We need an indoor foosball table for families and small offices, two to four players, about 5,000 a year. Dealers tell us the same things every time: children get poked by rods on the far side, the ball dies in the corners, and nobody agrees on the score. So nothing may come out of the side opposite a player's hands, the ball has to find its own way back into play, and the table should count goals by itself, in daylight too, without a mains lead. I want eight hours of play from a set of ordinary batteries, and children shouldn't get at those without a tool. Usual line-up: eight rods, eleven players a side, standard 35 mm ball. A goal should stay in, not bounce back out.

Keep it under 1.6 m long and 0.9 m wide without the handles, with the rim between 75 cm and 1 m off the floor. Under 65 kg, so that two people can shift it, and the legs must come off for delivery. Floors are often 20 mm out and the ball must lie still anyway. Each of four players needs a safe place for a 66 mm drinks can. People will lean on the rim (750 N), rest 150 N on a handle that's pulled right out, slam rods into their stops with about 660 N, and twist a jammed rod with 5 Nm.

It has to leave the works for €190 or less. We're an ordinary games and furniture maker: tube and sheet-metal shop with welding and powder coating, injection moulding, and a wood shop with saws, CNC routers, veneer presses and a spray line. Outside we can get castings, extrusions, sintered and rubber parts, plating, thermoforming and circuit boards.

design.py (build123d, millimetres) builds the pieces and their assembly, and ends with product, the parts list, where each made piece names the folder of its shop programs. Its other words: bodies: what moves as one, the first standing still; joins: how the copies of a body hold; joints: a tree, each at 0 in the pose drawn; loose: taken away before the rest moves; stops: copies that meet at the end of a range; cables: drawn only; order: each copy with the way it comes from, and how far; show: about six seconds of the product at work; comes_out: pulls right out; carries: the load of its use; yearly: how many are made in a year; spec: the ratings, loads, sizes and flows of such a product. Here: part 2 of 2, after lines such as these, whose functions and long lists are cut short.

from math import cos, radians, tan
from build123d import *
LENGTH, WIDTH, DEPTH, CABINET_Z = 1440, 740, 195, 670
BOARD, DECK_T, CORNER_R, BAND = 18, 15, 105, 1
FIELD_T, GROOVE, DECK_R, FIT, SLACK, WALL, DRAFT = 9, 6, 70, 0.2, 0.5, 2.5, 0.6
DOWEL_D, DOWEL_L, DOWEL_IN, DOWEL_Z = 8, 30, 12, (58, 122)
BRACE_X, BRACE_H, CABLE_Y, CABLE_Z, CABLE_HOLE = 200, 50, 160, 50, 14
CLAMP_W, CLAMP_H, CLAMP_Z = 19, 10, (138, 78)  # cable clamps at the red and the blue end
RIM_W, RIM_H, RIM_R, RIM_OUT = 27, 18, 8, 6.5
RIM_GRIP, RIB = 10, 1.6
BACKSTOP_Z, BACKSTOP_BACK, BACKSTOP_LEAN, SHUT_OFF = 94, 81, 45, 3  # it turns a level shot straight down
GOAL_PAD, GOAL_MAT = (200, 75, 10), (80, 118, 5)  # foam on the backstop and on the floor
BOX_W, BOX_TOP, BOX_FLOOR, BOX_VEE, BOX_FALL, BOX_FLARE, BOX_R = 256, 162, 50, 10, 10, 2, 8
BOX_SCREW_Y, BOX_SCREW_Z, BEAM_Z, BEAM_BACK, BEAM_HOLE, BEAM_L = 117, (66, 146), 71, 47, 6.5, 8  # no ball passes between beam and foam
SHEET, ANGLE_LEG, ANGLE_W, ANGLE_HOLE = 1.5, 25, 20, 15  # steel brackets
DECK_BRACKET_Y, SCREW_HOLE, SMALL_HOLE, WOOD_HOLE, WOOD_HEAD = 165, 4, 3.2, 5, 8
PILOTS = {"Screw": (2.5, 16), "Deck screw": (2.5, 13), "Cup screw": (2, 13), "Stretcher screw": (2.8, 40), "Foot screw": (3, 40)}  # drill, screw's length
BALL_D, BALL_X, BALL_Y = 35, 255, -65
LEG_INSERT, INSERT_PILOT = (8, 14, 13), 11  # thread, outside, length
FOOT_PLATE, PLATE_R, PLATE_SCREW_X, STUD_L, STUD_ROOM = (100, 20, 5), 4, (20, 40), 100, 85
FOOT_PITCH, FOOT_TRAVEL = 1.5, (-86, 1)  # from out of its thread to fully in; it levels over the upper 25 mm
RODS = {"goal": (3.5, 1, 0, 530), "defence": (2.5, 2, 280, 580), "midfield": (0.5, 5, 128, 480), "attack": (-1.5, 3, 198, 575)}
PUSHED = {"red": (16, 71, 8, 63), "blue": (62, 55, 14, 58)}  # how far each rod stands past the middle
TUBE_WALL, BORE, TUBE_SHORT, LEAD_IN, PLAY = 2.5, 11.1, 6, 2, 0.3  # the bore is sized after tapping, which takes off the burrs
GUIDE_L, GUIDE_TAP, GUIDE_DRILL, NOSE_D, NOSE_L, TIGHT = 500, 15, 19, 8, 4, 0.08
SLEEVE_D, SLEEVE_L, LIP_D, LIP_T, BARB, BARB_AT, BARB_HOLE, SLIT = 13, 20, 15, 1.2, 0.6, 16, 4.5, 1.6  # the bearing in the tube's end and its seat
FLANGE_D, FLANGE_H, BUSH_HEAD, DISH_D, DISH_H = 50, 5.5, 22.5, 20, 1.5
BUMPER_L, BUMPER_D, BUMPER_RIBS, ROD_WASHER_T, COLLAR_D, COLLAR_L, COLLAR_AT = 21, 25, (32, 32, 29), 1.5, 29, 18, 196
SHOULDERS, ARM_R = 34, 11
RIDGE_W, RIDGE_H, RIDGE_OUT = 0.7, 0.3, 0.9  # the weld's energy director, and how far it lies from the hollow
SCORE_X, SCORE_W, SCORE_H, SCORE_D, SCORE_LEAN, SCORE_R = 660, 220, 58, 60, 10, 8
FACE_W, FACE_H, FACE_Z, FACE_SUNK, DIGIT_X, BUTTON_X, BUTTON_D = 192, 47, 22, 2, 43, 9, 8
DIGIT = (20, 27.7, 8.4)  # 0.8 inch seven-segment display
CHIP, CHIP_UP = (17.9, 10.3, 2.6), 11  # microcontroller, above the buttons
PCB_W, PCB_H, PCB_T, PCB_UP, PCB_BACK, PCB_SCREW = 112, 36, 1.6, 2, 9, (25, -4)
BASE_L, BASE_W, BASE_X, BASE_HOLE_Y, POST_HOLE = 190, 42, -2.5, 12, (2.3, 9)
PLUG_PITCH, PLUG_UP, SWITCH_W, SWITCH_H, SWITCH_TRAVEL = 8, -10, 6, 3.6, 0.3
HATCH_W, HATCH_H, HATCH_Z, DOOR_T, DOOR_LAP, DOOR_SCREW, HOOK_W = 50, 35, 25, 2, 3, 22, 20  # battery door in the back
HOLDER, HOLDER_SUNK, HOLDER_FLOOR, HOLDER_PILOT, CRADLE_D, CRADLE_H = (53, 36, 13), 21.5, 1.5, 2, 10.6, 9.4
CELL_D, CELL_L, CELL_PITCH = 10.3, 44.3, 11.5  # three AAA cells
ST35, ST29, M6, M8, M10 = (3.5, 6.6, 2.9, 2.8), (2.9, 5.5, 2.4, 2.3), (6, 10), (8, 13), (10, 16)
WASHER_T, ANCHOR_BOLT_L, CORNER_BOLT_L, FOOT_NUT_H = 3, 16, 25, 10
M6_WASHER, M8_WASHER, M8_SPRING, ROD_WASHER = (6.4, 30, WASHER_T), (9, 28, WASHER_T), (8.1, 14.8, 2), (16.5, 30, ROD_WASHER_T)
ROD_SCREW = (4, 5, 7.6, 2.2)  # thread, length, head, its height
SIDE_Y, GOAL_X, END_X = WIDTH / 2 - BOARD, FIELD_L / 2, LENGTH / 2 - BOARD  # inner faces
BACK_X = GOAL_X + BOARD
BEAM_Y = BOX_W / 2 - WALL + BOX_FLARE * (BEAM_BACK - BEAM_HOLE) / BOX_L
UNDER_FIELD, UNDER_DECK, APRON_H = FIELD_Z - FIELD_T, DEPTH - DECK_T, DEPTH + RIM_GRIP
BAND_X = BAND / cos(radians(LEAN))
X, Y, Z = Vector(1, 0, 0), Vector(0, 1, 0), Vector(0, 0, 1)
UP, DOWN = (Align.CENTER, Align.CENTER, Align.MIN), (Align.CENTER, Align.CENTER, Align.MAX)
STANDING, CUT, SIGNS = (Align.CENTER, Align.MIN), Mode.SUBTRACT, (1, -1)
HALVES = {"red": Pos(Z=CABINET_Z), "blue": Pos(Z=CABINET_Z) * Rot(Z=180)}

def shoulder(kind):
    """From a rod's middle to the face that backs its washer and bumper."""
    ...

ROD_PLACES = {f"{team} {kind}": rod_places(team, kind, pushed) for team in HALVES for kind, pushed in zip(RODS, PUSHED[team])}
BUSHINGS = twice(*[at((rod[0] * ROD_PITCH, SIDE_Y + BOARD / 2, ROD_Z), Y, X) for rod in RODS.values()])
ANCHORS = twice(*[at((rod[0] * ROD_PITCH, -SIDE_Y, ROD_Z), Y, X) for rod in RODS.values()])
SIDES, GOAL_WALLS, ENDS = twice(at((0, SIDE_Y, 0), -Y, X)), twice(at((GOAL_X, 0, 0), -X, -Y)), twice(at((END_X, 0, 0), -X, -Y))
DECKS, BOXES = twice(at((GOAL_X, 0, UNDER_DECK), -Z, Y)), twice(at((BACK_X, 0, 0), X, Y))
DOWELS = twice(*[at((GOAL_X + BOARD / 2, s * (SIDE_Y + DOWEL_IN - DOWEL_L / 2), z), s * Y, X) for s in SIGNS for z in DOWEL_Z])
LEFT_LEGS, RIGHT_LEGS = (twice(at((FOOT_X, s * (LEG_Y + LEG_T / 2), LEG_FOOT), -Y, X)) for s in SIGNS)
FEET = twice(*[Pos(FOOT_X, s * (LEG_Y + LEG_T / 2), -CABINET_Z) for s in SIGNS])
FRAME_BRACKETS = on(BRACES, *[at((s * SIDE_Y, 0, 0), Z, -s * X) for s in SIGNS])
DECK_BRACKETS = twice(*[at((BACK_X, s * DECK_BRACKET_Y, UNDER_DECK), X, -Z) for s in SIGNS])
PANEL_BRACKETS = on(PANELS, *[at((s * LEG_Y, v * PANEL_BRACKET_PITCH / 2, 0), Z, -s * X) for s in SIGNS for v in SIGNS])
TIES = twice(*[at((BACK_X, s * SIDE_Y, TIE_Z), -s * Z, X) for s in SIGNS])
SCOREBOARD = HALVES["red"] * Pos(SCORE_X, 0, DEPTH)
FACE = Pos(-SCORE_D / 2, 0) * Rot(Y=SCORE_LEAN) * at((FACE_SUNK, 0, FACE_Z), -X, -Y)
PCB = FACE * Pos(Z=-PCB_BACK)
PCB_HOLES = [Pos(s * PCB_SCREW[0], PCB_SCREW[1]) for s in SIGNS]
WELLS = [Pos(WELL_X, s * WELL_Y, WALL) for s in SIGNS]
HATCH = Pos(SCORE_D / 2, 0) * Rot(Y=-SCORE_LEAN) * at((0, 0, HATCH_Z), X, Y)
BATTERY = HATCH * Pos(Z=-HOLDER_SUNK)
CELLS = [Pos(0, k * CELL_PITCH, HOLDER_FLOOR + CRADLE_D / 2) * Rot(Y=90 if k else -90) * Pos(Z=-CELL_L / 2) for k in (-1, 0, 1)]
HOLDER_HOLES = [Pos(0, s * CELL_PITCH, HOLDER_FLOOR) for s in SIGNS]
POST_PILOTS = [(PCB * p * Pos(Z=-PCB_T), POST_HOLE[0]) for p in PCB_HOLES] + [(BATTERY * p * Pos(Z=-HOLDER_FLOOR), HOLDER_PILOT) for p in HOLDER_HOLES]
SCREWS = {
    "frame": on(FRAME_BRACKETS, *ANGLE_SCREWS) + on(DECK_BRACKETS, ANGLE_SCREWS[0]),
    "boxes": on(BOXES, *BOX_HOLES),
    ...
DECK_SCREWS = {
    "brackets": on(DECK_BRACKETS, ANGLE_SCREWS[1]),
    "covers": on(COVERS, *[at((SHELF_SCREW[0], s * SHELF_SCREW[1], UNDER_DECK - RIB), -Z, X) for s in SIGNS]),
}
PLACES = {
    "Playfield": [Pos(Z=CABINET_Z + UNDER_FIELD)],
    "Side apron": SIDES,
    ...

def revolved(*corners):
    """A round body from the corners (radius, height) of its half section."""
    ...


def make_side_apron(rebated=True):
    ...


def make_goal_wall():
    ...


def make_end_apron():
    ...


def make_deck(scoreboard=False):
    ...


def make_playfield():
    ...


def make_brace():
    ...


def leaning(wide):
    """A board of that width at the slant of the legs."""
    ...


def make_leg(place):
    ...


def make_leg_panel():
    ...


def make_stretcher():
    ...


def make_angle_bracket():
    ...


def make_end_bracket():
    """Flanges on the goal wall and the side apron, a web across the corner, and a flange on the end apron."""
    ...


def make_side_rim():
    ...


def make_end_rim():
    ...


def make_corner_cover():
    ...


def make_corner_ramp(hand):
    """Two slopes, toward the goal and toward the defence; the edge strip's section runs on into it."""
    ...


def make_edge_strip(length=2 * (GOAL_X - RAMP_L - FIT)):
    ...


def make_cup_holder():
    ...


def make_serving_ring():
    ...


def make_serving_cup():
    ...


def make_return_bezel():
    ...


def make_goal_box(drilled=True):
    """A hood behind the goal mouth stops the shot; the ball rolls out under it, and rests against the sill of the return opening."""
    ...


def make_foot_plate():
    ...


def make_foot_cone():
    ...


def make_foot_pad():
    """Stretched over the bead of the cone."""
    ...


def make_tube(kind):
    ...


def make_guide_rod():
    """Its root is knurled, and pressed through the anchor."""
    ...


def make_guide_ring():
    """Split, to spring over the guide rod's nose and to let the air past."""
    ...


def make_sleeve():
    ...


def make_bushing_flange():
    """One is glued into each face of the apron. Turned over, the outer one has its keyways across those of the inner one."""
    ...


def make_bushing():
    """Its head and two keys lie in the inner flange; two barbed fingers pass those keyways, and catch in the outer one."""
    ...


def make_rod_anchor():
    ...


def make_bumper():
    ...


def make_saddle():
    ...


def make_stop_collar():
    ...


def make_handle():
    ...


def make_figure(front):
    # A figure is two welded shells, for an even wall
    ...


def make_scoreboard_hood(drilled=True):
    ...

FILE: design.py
def make_battery_door():
    """A hook goes behind the sill of the hatch, and a screw holds the top."""
    foot, sill, behind = -HATCH_H / 2 - DOOR_LAP, 2 * PLAY - HATCH_H / 2, -WALL - FIT
    with BuildPart() as door:
        with BuildSketch(Pos(0, foot)):
            RectangleRounded(HATCH_W + 2 * DOOR_LAP, DOOR_SCREW + 4 - foot, 5, align=STANDING)
            Rectangle(HOOK_W + 2, sill - foot, align=STANDING, mode=CUT)
        extrude(amount=DOOR_T)
        with BuildSketch(Plane.YZ):
            Polygon((sill, 0), (sill, behind), (foot, behind), (foot + 1, behind - RIB), (sill + RIB, behind - RIB), (sill + DOOR_T, 0), align=None)
        extrude(amount=HOOK_W / 2, both=True)
        with Locations((0, DOOR_SCREW)):
            Hole(SMALL_HOLE / 2)
    return door.part


def make_scoreboard_base(drilled=True):
    with BuildPart() as base:
        with BuildSketch(), Locations([(BASE_X - 10, s * PCB_SCREW[0]) for s in SIGNS]):  # posts that the board leans on
            Rectangle(16, 6)
        extrude(amount=FACE_Z, taper=DRAFT)
        split(bisect_by=Plane(PCB).offset(-PCB_T), keep=Keep.BOTTOM)
        with BuildSketch(Pos(BASE_X + 4, 0)):  # post for the battery holder
            Rectangle(20, 5.6)
        extrude(amount=HOLDER[1], taper=DRAFT)
        split(bisect_by=Plane(BATTERY), keep=Keep.BOTTOM)
        with BuildSketch(Pos(BASE_X, 0)):
            RectangleRounded(BASE_W, BASE_L, 6)
            with GridLocations(0, 2 * BASE_HOLE_Y, 1, 2):
                Circle(CABLE_HOLE / 2, mode=CUT)
        extrude(amount=WALL)
        with Locations(WELLS):
            Hole(SCREW_HOLE / 2)
        for mouth, d in POST_PILOTS * drilled:
            with Locations(mouth):
                Hole(d / 2, POST_HOLE[1])
    return base.part


def make_circuit_board():
    with BuildPart() as board:
        with Locations((0, PCB_UP)):
            Box(PCB_W, PCB_H, PCB_T, align=UP)
        with Locations(PCB_HOLES):
            Hole(SMALL_HOLE / 2)
    return board.part


# Bought parts, and pieces cut from sheet or tape

def make_slab(*size):
    with BuildPart() as slab:
        Box(*size, align=UP)
    return slab.part


def make_led_digit():
    with BuildPart() as digit:
        Box(*DIGIT, align=UP)
        with BuildSketch(Plane.XY.offset(DIGIT[2])):
            with GridLocations(0, 9.2, 1, 3):
                SlotOverall(8, 2)
            with GridLocations(10, 9.2, 2, 2):
                SlotOverall(8, 2, rotation=90)
        extrude(amount=-0.3, mode=CUT)
    return digit.part


def make_switch():
    with BuildPart() as switch:
        Box(SWITCH_W, SWITCH_W, SWITCH_H, align=UP)
        with Locations((0, 0, SWITCH_H)):
            Hole(1.8, 2.6)
    return switch.part


def make_switch_button():
    return revolved((0, 1.3), (1.75, 1.3), (1.75, 5), (BUTTON_D / 2, 5), (BUTTON_D / 2, 11, 1), (0, 11))


def make_beam_unit():
    """A 5 mm lamp body in its panel clip."""
    r, barb = (BEAM_HOLE - FIT) / 2, -WALL - PLAY
    return revolved((0, -BEAM_L), (r, -BEAM_L), (r + BARB, barb), (r, barb), (r, 0), (4, 0), (4, 1), (2.5, 1), (2.5, 3.5, 2.3), (0, 3.5))


def make_cable_clamp():
    with BuildPart() as clamp:
        Box(CLAMP_W, CLAMP_W, SHEET, align=UP)
        with BuildSketch(Plane.XZ), Locations((0, CLAMP_H / 2)):
            RectangleRounded(CLAMP_H, CLAMP_H, 3)
            Circle(CLAMP_H / 2 - 2, mode=CUT)
        extrude(amount=CLAMP_H / 2, both=True)
    return clamp.part


def make_battery_holder():
    with BuildPart() as holder:
        Box(*HOLDER, align=UP)
        with Locations((0, 0, CRADLE_H)):
            Box(CELL_L, *HOLDER[1:], align=UP, mode=CUT)
        with Locations(CELLS):
            Cylinder(CRADLE_D / 2, CELL_L, align=UP, mode=CUT)
        with Locations(HOLDER_HOLES):
            CounterSinkHole(1.4, 2.5, counter_sink_angle=90)
    return holder.part


def make_cell():
    return revolved((0, 0), (CELL_D / 2, 0, 0.5), (CELL_D / 2, CELL_L - 1.2, 0.5), (1.85, CELL_L - 1.2), (1.85, CELL_L), (0, CELL_L))


def make_dowel():
    with BuildPart() as dowel:
        Cylinder((DOWEL_D - FIT / 2) / 2, DOWEL_L)
        chamfer(dowel.edges().filter_by(GeomType.CIRCLE), 1)
    return dowel.part


def make_ball():
    with BuildPart() as ball:
        Sphere(BALL_D / 2)
    return ball.part


def make_pan_screw(d, head, high, point, length):
    return revolved((0, -length), (max(d / 2 - point, d / 10), -length), (d / 2, point - length), (d / 2, 0), (head / 2, 0), (head / 2, high, high / 2), (0, high))


def make_button_screw(d, length, head, high):
    return revolved((0, -length), (d / 2, -length, d / 8), (d / 2, 0), (head / 2, 0), (head / 2, high / 4), (d / 2, high, high), (0, high))


def make_wood_screw(d, length):
    return revolved((0, -length), (d / 2, 1.2 * d - length), (d / 2, -d / 2), (d, 0), (0, 0))


def make_ring(bore, outside, high):
    return revolved((bore / 2, 0), (outside / 2, 0), (outside / 2, high), (bore / 2, high))


def make_connector_bolt(d, length, head, high):
    return revolved((0, -length), (d / 2, -length, d / 8), (d / 2, 0), (head / 2, 0), (head / 2, high, high / 2), (0, high))


def make_hexagon(d, flats, high, length=0, collar=None):
    """A bolt of that length, or a nut; a collar (diameter, height) is its flange or locking ring."""
    with BuildPart() as hexagon:
        with BuildSketch():
            RegularPolygon(flats / 2, 6, major_radius=False)
        extrude(amount=high)
        if collar:
            Cylinder(collar[0] / 2, collar[1], align=UP)
        if length:
            Cylinder(d / 2, length, align=DOWN)
        else:
            Hole(d / 2)
    return hexagon.part


def copies(piece, shape):
    return [place * shape for place in PLACES[piece]]


if __name__ == "__main__":
    front = Pos(X=RIDGE_H) * make_figure(True)  # drawn on the tip of its ridge, before the weld draws the seam shut
    back, beam_unit = make_figure(False), make_beam_unit()
    assembly = Compound(children=[
        *copies("Playfield", make_playfield()),  # Playfield
        *copies("Side apron", make_side_apron()),  # Side apron
        *copies("Goal wall", make_goal_wall()),  # Goal wall
        *copies("End apron", make_end_apron()),  # End apron
        *copies("Scoreboard deck", make_deck(scoreboard=True)),  # Scoreboard deck
        *copies("Deck", make_deck()),  # Deck
        *copies("Deck band", make_slab(2 * (SIDE_Y - FIT), DECK_T, BAND)),  # Deck band
        *copies("Brace", make_brace()),  # Brace
        *copies("Dowel", make_dowel()),  # Dowel
        *copies("Left corner ramp", make_corner_ramp(1)),  # Left corner ramp
        *copies("Right corner ramp", make_corner_ramp(-1)),  # Right corner ramp
        *copies("Edge strip", make_edge_strip()),  # Edge strip
        *copies("Corner cover", make_corner_cover()),  # Corner cover
        *copies("Side rim", make_side_rim()),  # Side rim
        *copies("End rim", make_end_rim()),  # End rim

        *copies("Cup holder", make_cup_holder()),  # Cup holder
        *copies("Serving cup", make_serving_cup()),  # Serving cup
        *copies("Serving ring", make_serving_ring()),  # Serving ring
        *copies("Goal box", make_goal_box()),  # Goal box
        *copies("Goal pad", make_slab(*GOAL_PAD)),  # Goal pad

        *copies("Goal mat", make_slab(*GOAL_MAT)),  # Goal mat
        *copies("Return bezel", make_return_bezel()),  # Return bezel
        *copies("Angle bracket", make_angle_bracket()),  # Angle bracket
        *copies("End bracket", make_end_bracket()),  # End bracket
        *copies("Corner bolt", make_connector_bolt(M6[0], CORNER_BOLT_L, 15, 1.5)),  # Corner bolt
        *copies("Corner nut", make_hexagon(*M6, 5.2, collar=(9, 7))),  # Corner nut
        *copies("Screw", make_pan_screw(*ST35, PILOTS["Screw"][1])),  # Screw
        *copies("Deck screw", make_pan_screw(*ST35, PILOTS["Deck screw"][1])),  # Deck screw
        *copies("Cup screw", make_pan_screw(*ST29, PILOTS["Cup screw"][1])),  # Cup screw
        *copies("Left leg", make_leg(LEFT_LEGS[0])),  # Left leg
        *copies("Right leg", make_leg(RIGHT_LEGS[0])),  # Right leg
        *copies("Leg band", leaning(BAND_X)),  # Leg band
        *copies("Leg panel", make_leg_panel()),  # Leg panel
        *copies("Stretcher", make_stretcher()),  # Stretcher
        *copies("Stretcher screw", make_wood_screw(4, PILOTS["Stretcher screw"][1])),  # Stretcher screw
        *copies("Leg insert", make_ring(*LEG_INSERT[:2], -LEG_INSERT[2])),  # Leg insert
        *copies("Leg washer", make_ring(*M8_WASHER)),  # Leg washer
        *copies("Lock washer", make_ring(*M8_SPRING)),  # Lock washer
        *copies("Leg bolt", make_hexagon(*M8, 5.3, 40)),  # Leg bolt
        *copies("Foot plate", make_foot_plate()),  # Foot plate
        *copies("Foot screw", make_wood_screw(4, PILOTS["Foot screw"][1])),  # Foot screw
        *copies("Foot pad", make_foot_pad()),  # Foot pad
        *copies("Foot cone", make_foot_cone()),  # Foot cone
        *copies("Foot stud", make_hexagon(*M10, 6.4, STUD_L)),  # Foot stud
        *copies("Foot nut", make_hexagon(M10[0], 15, FOOT_NUT_H, collar=(21.8, 2))),  # Foot nut
        *copies("Bushing", make_bushing()),  # Bushing
        *copies("Bushing flange", make_bushing_flange()),  # Bushing flange
        *copies("Rod anchor", make_rod_anchor()),  # Rod anchor
        *copies("Guide rod", make_guide_rod()),  # Guide rod
        *copies("Guide ring", make_guide_ring()),  # Guide ring
        *copies("Anchor washer", make_ring(*M6_WASHER)),  # Anchor washer
        *copies("Anchor bolt", make_hexagon(*M6, 6.6, ANCHOR_BOLT_L, (14.2, 1.5))),  # Anchor bolt
        *copies("Goal tube", make_tube("goal")),  # Goal tube
        *copies("Defence tube", make_tube("defence")),  # Defence tube
        *copies("Midfield tube", make_tube("midfield")),  # Midfield tube
        *copies("Attack tube", make_tube("attack")),  # Attack tube
        *copies("Red figure front", front),  # Red figure front
        *copies("Red figure back", back),  # Red figure back
        *copies("Blue figure front", front),  # Blue figure front
        *copies("Blue figure back", back),  # Blue figure back
        *copies("Stop collar", make_stop_collar()),  # Stop collar
        *copies("Rod washer", make_ring(*ROD_WASHER)),  # Rod washer
        *copies("Bumper", make_bumper()),  # Bumper
        *copies("Sleeve", make_sleeve()),  # Sleeve
        *copies("Handle", make_handle()),  # Handle
        *copies("Saddle", make_saddle()),  # Saddle
        *copies("Rod screw", make_button_screw(*ROD_SCREW)),  # Rod screw
        *copies("Ball", make_ball()),  # Ball
        *copies("Scoreboard hood", make_scoreboard_hood()),  # Scoreboard hood
        *copies("Scoreboard base", make_scoreboard_base()),  # Scoreboard base
        *copies("Circuit board", make_circuit_board()),  # Circuit board
        *copies("Board screw", make_pan_screw(*ST29, 9.5)),  # Board screw
        *copies("LED digit", make_led_digit()),  # LED digit
        *copies("Controller", make_slab(*CHIP)),  # Controller
        *copies("Switch", make_switch()),  # Switch
        *copies("Switch button", make_switch_button()),  # Switch button
        *copies("Beam emitter", beam_unit),  # Beam emitter
        *copies("Beam sensor", beam_unit),  # Beam sensor
        *copies("Cable clamp", make_cable_clamp()),  # Cable clamp
        *copies("Battery holder", make_battery_holder()),  # Battery holder
        *copies("Holder screw", make_wood_screw(2.5, 10)),  # Holder screw
        *copies("Cell", make_cell()),  # Cell
        *copies("Battery door", make_battery_door()),  # Battery door
        *copies("Door screw", make_pan_screw(*ST29, 9.5)),  # Door screw
    ])


def made(material, finish, *pieces):
    return {p: {"folder": p.removeprefix("Red ").removeprefix("Blue ").lower().replace(" ", "_"), "material": material, "finish": finish} for p in pieces}


def thread(male, d, pitch, start, end):
    return {"male": male, "d": d, "pitch": pitch, "from": start * Z, "to": end * Z}


def names(piece, places=None):
    return [f"{piece}-{k}" for k, place in enumerate(PLACES[piece], 1) if places is None or any(place is p for p in places)]


def put(piece, places=None, way=Z, travel=50):
    """Steps in which each copy comes from its own side, way."""
    sides = {}
    for name, place in zip(names(piece, places), places or PLACES[piece]):
        sides.setdefault(tuple(round(v, 5) for v in (place * Pos(way)).position - place.position), []).append(name)
    return [{"put": together, "from": side, "travel": travel} for side, together in sides.items()]


def group(name, steps, **move):
    return [{"group": name, "steps": steps}, {"put": ["@" + name], **move}]


def guide_steps(k, rod):
    """A guide rod goes into its apron from inside; what the tube will carry is hung over its tip, the farthest first."""
    anchor, pieces = ANCHORS[k], ROD_PLACES[rod]
    way, (front, back) = anchor.z_axis.direction, [piece for piece in pieces if "figure" in piece]
    unit = put("Rod anchor", [anchor]) + sum([put(piece, [PLACES[piece][k]], Z if piece != "Sleeve" else -Z, travel)
                                              for piece, travel in (("Guide rod", 30), ("Sleeve", GUIDE_L), ("Guide ring", 30))], [])
    steps = group(f"{rod} guide", unit, path=[30 * way, 130 * Z])
    for along, piece, place in sorted(((p.position - anchor.position).length, piece, p) for piece in ("Bumper", "Rod washer", "Stop collar", back) for p in pieces[piece]):
        path = [(GUIDE_L + SHOULDERS - along) * way] * (along < GUIDE_L + SHOULDERS) + [130 * Z]
        if piece == back:
            steps += group(f"{rod} figure {along:.0f}", put(back, [place]) + put(front, [place], X, 20), path=path)
        else:
            steps.append({"put": names(piece, [place]), "path": path})
    return steps


def joined(piece, others, how):
    return [[a, b, how] for a, b in zip(names(piece), others)]


def clamped(end, s):
    """Upward through the cable clamp on side s of a goal box."""
    return [(end * (BACK_X + CLAMP_H / 2), s * CABLE_Y, CLAMP_Z[end < 0] + z * CLAMP_H) for z in (-1, 0, 1)]


def through_wall(end, s):
    """Outward through a goal wall, and up its back."""
    return [(end * x, s * CABLE_Y, CABLE_Z + z) for x, z in ((GOAL_X - BOARD, 0), (GOAL_X, 0), (BACK_X, 0), (BACK_X + CLAMP_H / 2, CLAMP_H))]


def cable(d, finish, points, plug):
    """Ends on the back of the circuit board."""
    return {"d": d, "finish": finish, "through": [["table", point] for point in points + [(SCOREBOARD * PCB * Pos(plug, PLUG_UP, -PCB_T)).position]]}


def battery_lead(s):
    bends = [(s * HOLDER[0] / 2, 0, HOLDER[2] / 2), (s * (HOLDER[0] / 2 + 3), 0, 0), (s * HOLDER[0] / 2, 0, -4), (s * PLUG_PITCH, 0, -12)]
    return cable(1.4, "red plastic" if s > 0 else "black plastic", [(SCOREBOARD * BATTERY * Pos(p)).position for p in bends], -2 * s)


def goal_lead(end, s):
    """From an end of a beam, through a clamp, over the red goal box and up through the deck to its plug."""
    x, y = SCORE_X + BASE_X, s * BASE_HOLE_Y
    start = [(end * (BACK_X + BEAM_BACK), s * (BEAM_Y + k * BEAM_L), BEAM_Z) for k in (1, 3)]
    across = (through_wall(-1, s) + clamped(-1, s))[::-1] + [(k * BRACE_X, s * CABLE_Y, CABLE_Z) for k in (-1, 1)] + through_wall(1, s)
    rise = [(x, s * BOX_W / 2, UNDER_DECK - 8), (x, y + s * CABLE_HOLE, UNDER_DECK - 8), (x, y, UNDER_DECK + 3), (x, y, DEPTH + 5)]
    points = start + across * (end < 0) + clamped(1, s) + rise
    return cable(2.6, "black rubber", [Vector(p) + CABINET_Z * Z for p in points], -s * PLUG_PITCH * (2 if end == s else 1))


RODS_COPIES = {rod: {piece: names(piece, places) for piece, places in pieces.items()} for rod, pieces in ROD_PLACES.items()}
TUBES = [next(iter(pieces.values()))[0] for pieces in RODS_COPIES.values()]
STROKES = [[pushed + s * (SIDE_Y - FLANGE_H - BUMPER_L - ROD_WASHER_T - shoulder(kind)) for s in (-1, 1)] for team in HALVES for kind, pushed in zip(RODS, PUSHED[team])]
SHOT = ((PLACES["Goal pad"][0].inverse() * PLACES["Ball"][0]).position.Z - GOAL_PAD[2] - BALL_D / 2) / cos(radians(BACKSTOP_LEAN))
FOOT_PIECES = ("Foot cone", "Foot stud", "Foot nut", "Foot pad")
PLATED = {"material": "steel", "finish": "zinc steel"}
SWITCH = {"bought": "tactile switch 6 x 6 with round cap, 12 V 50 mA", "material": "PA6", "grams": 0.3}

product = {
    "name": "Foosball table",
    "yearly": 5000,
    "pieces": {
        **made("MDF", "#b85c3c cherry", "Side apron", "Goal wall", "End apron", "Left leg", "Right leg", "Leg panel", "Stretcher"),  # bought faced with wood-grain foil; cut edges without a band are sealed with paint
        **made("MDF", "MDF", "Brace"),
        **made("MDF", "#3f7a5e plastic", "Playfield"),
        **made("MDF", "#c4cace plastic", "Scoreboard deck", "Deck"),
        **made("PVC", "#c4cace plastic", "Side rim"),
        **made("ABS", "#c4cace paint", "End rim", "Corner cover"),
        **made("PVC", "#3f7a5e plastic", "Edge strip"),
        **made("ABS", "#3f7a5e plastic", "Left corner ramp", "Right corner ramp"),
        **made("ABS", "chrome", "Cup holder", "Serving cup", "Serving ring", "Foot cone", "Bushing flange"),
        **made("ABS", "black plastic", "Goal box", "Return bezel", "Scoreboard hood", "Scoreboard base", "Battery door"),
        **made("foam", "black foam", "Goal pad", "Goal mat"),  # dense low-rebound polyurethane, self-adhesive
        **made("ABS", "#d42a38 plastic", "Red figure front", "Red figure back"),
        **made("ABS", "#2a339c plastic", "Blue figure front", "Blue figure back"),
        **made("ABS", "white plastic", "Stop collar"),
        **made("acetal (POM)", "black plastic", "Bushing", "Sleeve", "Guide ring"),
        **made("TPE", "black plastic", "Handle"),  # Shore A 90
        **made("TPE", "black rubber", "Bumper", "Foot pad"),  # Shore A 80
        **made("zinc", "chrome", "Rod anchor"),
        **made("structural steel S355", "chrome", *[f"{kind.title()} tube" for kind in RODS]),
        **made("steel C45", "chrome", "Guide rod"),  # cold-drawn
        **made("galvanised steel DX51D", "zinc steel", "Angle bracket", "End bracket"),
        **made("mild steel S235", "zinc steel", "Foot plate"),
        **made("sintered steel", "steel", "Saddle"),
        "Leg band": {"bought": "edge band 25 x 1, wood grain, with hot melt", "material": "PVC", "finish": "#b85c3c cherry"},
        "Deck band": {"bought": "edge band 15 x 1, silver, with hot melt", "material": "PVC", "finish": "#c4cace plastic"},
        "Screw": {"bought": "TAPPING 3.5x16"},
        "Deck screw": {"bought": "TAPPING 3.5x13"},
        "Cup screw": {"bought": "TAPPING 2.9x13", "finish": "blackened steel"},
        "Board screw": {"bought": "TAPPING 2.9x9.5"},
        "Stretcher screw": {"bought": "WOOD 4x40"},
        "Foot screw": {"bought": "WOOD 4x40"},
        "Holder screw": {"bought": "WOOD 2.5x10"},
        "Door screw": {"bought": "TAPPING 2.9x9.5"},
        "Corner bolt": {"bought": "furniture connector bolt M6 x 25, flat socket head", **PLATED, "threads": [thread(True, M6[0], 1, 0, -CORNER_BOLT_L)]},
        "Corner nut": {"bought": "ISO7040 M6"},
        "Dowel": {"bought": "fluted beech dowel 8 x 30", "material": "beech", "finish": "beech"},
        "Rod screw": {"bought": "ISO7380 M4x5", "finish": "zinc steel"},  # with a nylon locking patch on the thread, tightened to 1.5 Nm
        "Rod washer": {"bought": "nylon washer 16.5 x 30 x 1.5", "material": "PA6", "finish": "black plastic"},
        "Anchor bolt": {"bought": "serrated flange bolt DIN 6921 M6 x 16", **PLATED, "threads": [thread(True, M6[0], 1, 0, -ANCHOR_BOLT_L)]},
        "Leg bolt": {"bought": "ISO4017 M8x40"},
        "Anchor washer": {"bought": "heavy washer 6.4 x 30 x 3", **PLATED},
        "Leg washer": {"bought": "large washer ISO 7094 M8", **PLATED},
        "Lock washer": {"bought": "split lock washer DIN 127 M8", **PLATED},
        "Leg insert": {"bought": "screw-in insert nut for wood M8 x 13", **PLATED,
                       "threads": [thread(False, LEG_INSERT[0], 1.25, 0, -LEG_INSERT[2]), thread(True, LEG_INSERT[1], -2.5, 0, -LEG_INSERT[2])]},
        "Foot stud": {"bought": "ISO4017 M10x100"},
        "Foot nut": {"bought": "flange lock nut DIN 6927 M10", **PLATED, "threads": [thread(False, M10[0], FOOT_PITCH, 0, FOOT_NUT_H)]},  # seated with 3 Nm, which the cone bears for good
        "Ball": {"bought": "table football ball 35 mm", "material": "PP", "finish": "white plastic", "grams": 20},
        "LED digit": {"bought": "seven-segment LED display 0.8 inch, red, common cathode, 2 V 20 mA", "material": "PC", "finish": "#b01c28 plastic", "grams": 4},
        "Controller": {"bought": "microcontroller SO-28, programmed, 1.8 to 5.5 V 5 mA", "material": "PA6", "finish": "black plastic", "grams": 0.8},  # holds each segment to 5 mA
        "Switch": {**SWITCH, "finish": "black plastic"},
        "Switch button": {**SWITCH, "finish": "grey plastic"},
        "Beam emitter": {"bought": "infrared LED 5 mm, 1.2 V 20 mA, with twin lead and panel clip", "material": "PA6", "finish": "black plastic", "grams": 3},
        "Beam sensor": {"bought": "38 kHz light-barrier receiver, logic output, 2.5 to 5.5 V 1 mA, with three-core lead and panel clip", "material": "PA6", "finish": "black plastic", "grams": 3},
        "Cable clamp": {"bought": "self-adhesive cable tie mount 19 x 19 with tie", "material": "PA6", "finish": "black plastic", "grams": 1},
        "Battery holder": {"bought": "battery holder 3 x AAA with spring contacts and leads, 4.5 V", "material": "PP", "finish": "black plastic", "grams": 9},
        "Cell": {"bought": "CELL AAA"},
        **made("FR4", "green plastic", "Circuit board"),
    },
    "bodies": {
        "table": [],
        **{rod: sum(pieces.values(), []) for rod, pieces in RODS_COPIES.items()},
        **{f"foot {k}": [f"{piece}-{k}" for piece in FOOT_PIECES] for k in (1, 2, 3, 4)},
        **{f"button {k}": [f"Switch button-{k}"] for k in (1, 2)},
        "ball": ["Ball-1"],
    },
    "joins": [
        *joined("Side apron", ["Playfield-1"] * 2, "glue"),
        *joined("Leg band", sorted((names("Left leg") + names("Right leg")) * 2), "glue"),
        *joined("Deck band", ["Scoreboard deck-1", "Deck-1"], "glue"),
        *joined("Dowel", sorted(names("Goal wall") * 4), "glue"),
        *joined("Dowel", [names("Side apron")[dowel.position.Y < 0] for dowel in DOWELS], "glue"),
        *[[copy, "Playfield-1", "glue"] for copy in names("Left corner ramp") + names("Right corner ramp") + names("Edge strip")],
        *[join for piece in ("Side rim", "Serving ring") for join in joined(piece, names("Side apron"), "glue")],
        *joined("End rim", names("End apron"), "glue"),
        *joined("Corner cover", sorted(names("End apron") * 2), "glue"),
        *joined("Corner cover", names("Side apron") + names("Side apron")[::-1], "glue"),
        *joined("Cup holder", ["Scoreboard deck-1"] * 2 + ["Deck-1"] * 2, "glue"),
        *joined("Return bezel", names("End apron"), "glue"),
        *joined("Goal pad", names("Goal box"), "glue"),
        *joined("Goal mat", sorted(names("Goal box") * 2), "glue"),
        *joined("Cable clamp", sorted(names("Goal wall") * 2), "glue"),
        *[join for piece in ("Beam emitter", "Beam sensor") for join in joined(piece, names("Goal box"), "snap")],  # the clip goes in first, the lamp body from behind
        *[join for team in ("Red", "Blue") for join in joined(f"{team} figure front", names(f"{team} figure back"), "weld")],  # ultrasonic, on the ridge of the front
        *joined("Bushing flange", sorted(names("Side apron") * 8), "glue"),
        *joined("Bushing", names("Bushing flange")[::2], "snap"),
        *joined("Guide rod", names("Rod anchor"), "press"),
        *joined("Guide ring", names("Guide rod"), "snap"),
        *joined("Foot pad", names("Foot cone"), "snap"),
        *joined("Sleeve", TUBES, "snap"),
        *joined("Handle", TUBES, "press"),
        *joined("Bumper", [tube for tube in TUBES for _ in SIGNS], "press"),
        *[[copy, "Circuit board-1", "solder"] for copy in names("LED digit") + names("Controller") + names("Switch")],
        *[[cell, "Battery holder-1", "snap"] for cell in names("Cell")],  # the holder's contact springs press on them too
    ],
    "joints": [
        *[{"name": rod, "type": "turn-slide", "on": "table", "moves": rod, "at": bushing.position, "axis": bushing.z_axis.direction, "range": stroke}
          for rod, bushing, stroke in zip(ROD_PLACES, BUSHINGS, STROKES)],
        # A foot that is screwed out stays on the floor and raises the table
        *[{"name": f"foot {k}", "type": "screw", "on": "table", "moves": f"foot {k}", "at": foot.position, "axis": Z, "pitch": FOOT_PITCH,
           "range": [360 * mm / FOOT_PITCH for mm in FOOT_TRAVEL], "comes_out": True} for k, foot in enumerate(FEET, 1)],
        *[{"name": f"button {k}", "type": "slide", "on": "table", "moves": f"button {k}", "at": switch.position, "axis": switch.z_axis.direction, "range": [-SWITCH_TRAVEL, 0]}
          for k, switch in enumerate(PLACES["Switch"], 1)],
        {"name": "ball", "type": "slide", "on": "table", "moves": "ball", "at": PLACES["Ball"][0].position, "axis": X, "range": [0, SHOT], "loose": True},
    ],
    "stops": [
        {"joint": rod + ".slide", "at": end, "between": pair}
        for k, (rod, stroke) in enumerate(zip(ROD_PLACES, STROKES), 1)
        for end, pair in zip(stroke, ([f"Bumper-{2 * k}", f"Rod anchor-{k}"], [f"Bumper-{2 * k - 1}", f"Bushing flange-{2 * k}"]))
    ],
    # The cabinet lies upside down until its feet are on, and the leads are laid before the decks and plugged in before the hood
    # What lies beyond a guide rod's tip is held by hand while the tube is fed through
    "order": [
        *put("Playfield"), *put("Goal wall", way=-Z), *put("Dowel"), *put("Side apron", way=-Z), *put("Leg insert"), *put("Brace", way=-Y, travel=80),
        *put("Angle bracket", FRAME_BRACKETS + DECK_BRACKETS), *put("Screw", SCREWS["frame"]),
        *[step for k, s in enumerate(SIGNS) for step in group(
            f"goal {k + 1}", put("Goal box", [BOXES[k]]) + [{"put": [f"Goal pad-{k + 1}"], "path": [-s * 90 * X]}]
            + [put("Goal mat", [mat], X, 90)[0] for mat in PLACES["Goal mat"][2 * k:][:2]], path=[s * 100 * X])],
        *put("Screw", SCREWS["boxes"]), *put("Beam emitter"), *put("Beam sensor"), *put("Cable clamp"),
        *put("Scoreboard deck", way=-Z), *put("Deck", way=-Z), *put("Deck band"), *put("Deck screw", DECK_SCREWS["brackets"]),
        *[step for k, s in enumerate(SIGNS) for step in group(
            f"end {k + 1}", put("End apron", [ENDS[k]]) + put("End bracket", TIES[2 * k:][:2], -X) + put("Screw", SCREWS["ends"][8 * k:][:8]), path=[s * 100 * X])],
        *put("Screw", SCREWS["ties"], travel=70), *put("Corner bolt"), *put("Corner nut"),
        *put("Return bezel"), *put("Corner cover", way=X), *put("Deck screw", DECK_SCREWS["covers"]),
        *[step for k, leg in enumerate(names("Left leg") + names("Right leg")) for step in group(
            f"leg {k + 1}", [{"put": [leg]}, *[put("Leg band", [band], s * X)[0] for s, band in zip(SIGNS, PLACES["Leg band"][2 * k:])]], path=[-80 * Z])],
        *put("Leg washer"), *put("Lock washer"), *put("Leg bolt"),

        *put("Leg panel", travel=100), *put("Angle bracket", PANEL_BRACKETS), *put("Screw", SCREWS["panels"]),
        *put("Stretcher"), *put("Stretcher screw"), *put("Foot plate"), *put("Foot screw"),
        *[step for k in range(4) for step in group(
            f"leveller {k + 1}", sum([put(piece, [PLACES[piece][k]], -Z if piece == "Foot pad" else Z, 110) for piece in FOOT_PIECES], []), path=[-90 * Z])],
        *put("Left corner ramp"), *put("Right corner ramp"), *put("Edge strip"), *put("Serving cup"), *put("Cup screw"), *put("Serving ring"),
        *put("Side rim"), *put("End rim"), *put("Cup holder", travel=60),

        *group("works", put("Circuit board") + put("LED digit") + put("Controller") + [{"put": [f"Switch-{k}", f"Switch button-{k}"], "from": FACE.z_axis.direction, "travel": 20} for k in (1, 2)]
               + put("Scoreboard base", way=X) + put("Board screw") + put("Battery holder") + put("Holder screw"), path=[50 * Z]),
        {"put": ["Scoreboard hood-1"], "path": [-5.5 * X, 60 * Z]}, *put("Screw", SCREWS["scoreboard"]),
        *put("Bushing flange"), *put("Bushing", way=-Z),
        *[step for k, rod in enumerate(ROD_PLACES) for step in guide_steps(k, rod)], *put("Anchor washer"), *put("Anchor bolt"),
        *[step for kind in RODS for step in put(f"{kind.title()} tube", travel=750)],
        *put("Saddle", travel=20), *put("Rod screw", travel=20), *put("Handle", travel=120),
        {"put": names("Cell"), "path": [20.5 * HATCH.z_axis.direction, 60 * Z]},
        {"put": ["Battery door-1"], "path": [4 * HATCH.y_axis.direction, 5 * HATCH.z_axis.direction, 60 * Z]}, *put("Door screw"), *put("Ball", travel=150),
    ],
    "cables": [*[battery_lead(s) for s in SIGNS], *[goal_lead(end, s) for end in SIGNS for s in SIGNS]],
    "show": [
        {"move": {"button 2": -SWITCH_TRAVEL}, "seconds": 0.3},
        {"move": {"button 2": 0}, "light": True, "seconds": 0.3},
        {"move": {"red goal.slide": 100, "red defence.slide": 225, "red midfield.slide": 50, "red attack.slide": 160,
                  "blue goal.slide": 160, "blue defence.slide": 200, "blue midfield.slide": -30, "blue attack.slide": -40}, "seconds": 1.2},
        {"move": {"red defence.slide": -30, "red attack.slide": 0, "blue goal.slide": 60, "blue defence.slide": -90,
                  "red midfield.turn": 360, "blue midfield.turn": 360}, "seconds": 1.4},
        {"move": {"blue attack.slide": PUSHED["blue"][3] - BALL_Y, "red goal.slide": 50}, "seconds": 0.8},
        {"move": {"blue attack.turn": -45}, "seconds": 0.4},
        {"move": {"blue attack.turn": 8}, "seconds": 0.2, "steady": True},
        {"move": {"blue attack.turn": 70, "ball": SHOT}, "seconds": 0.6, "steady": True},
        {"move": {"blue attack.turn": 0, "red goal.slide": -60}, "light": True, "seconds": 0.8},
    ],
    "carries": [{"on": ["Side rim-2"], "newtons": 750}],
    "spec": {
        "size": [LENGTH + 2 * RIM_OUT, None, CABINET_Z + DEPTH + SCORE_H], "grams": 55000, "volts": 4.5,
        "loads": [{"on": "Handle-6", "newtons": 150, "way": -Z}, {"joint": "blue attack.turn", "newton_metres": 5}, {"joint": "blue goal.slide", "newtons": 660}],
    },
}
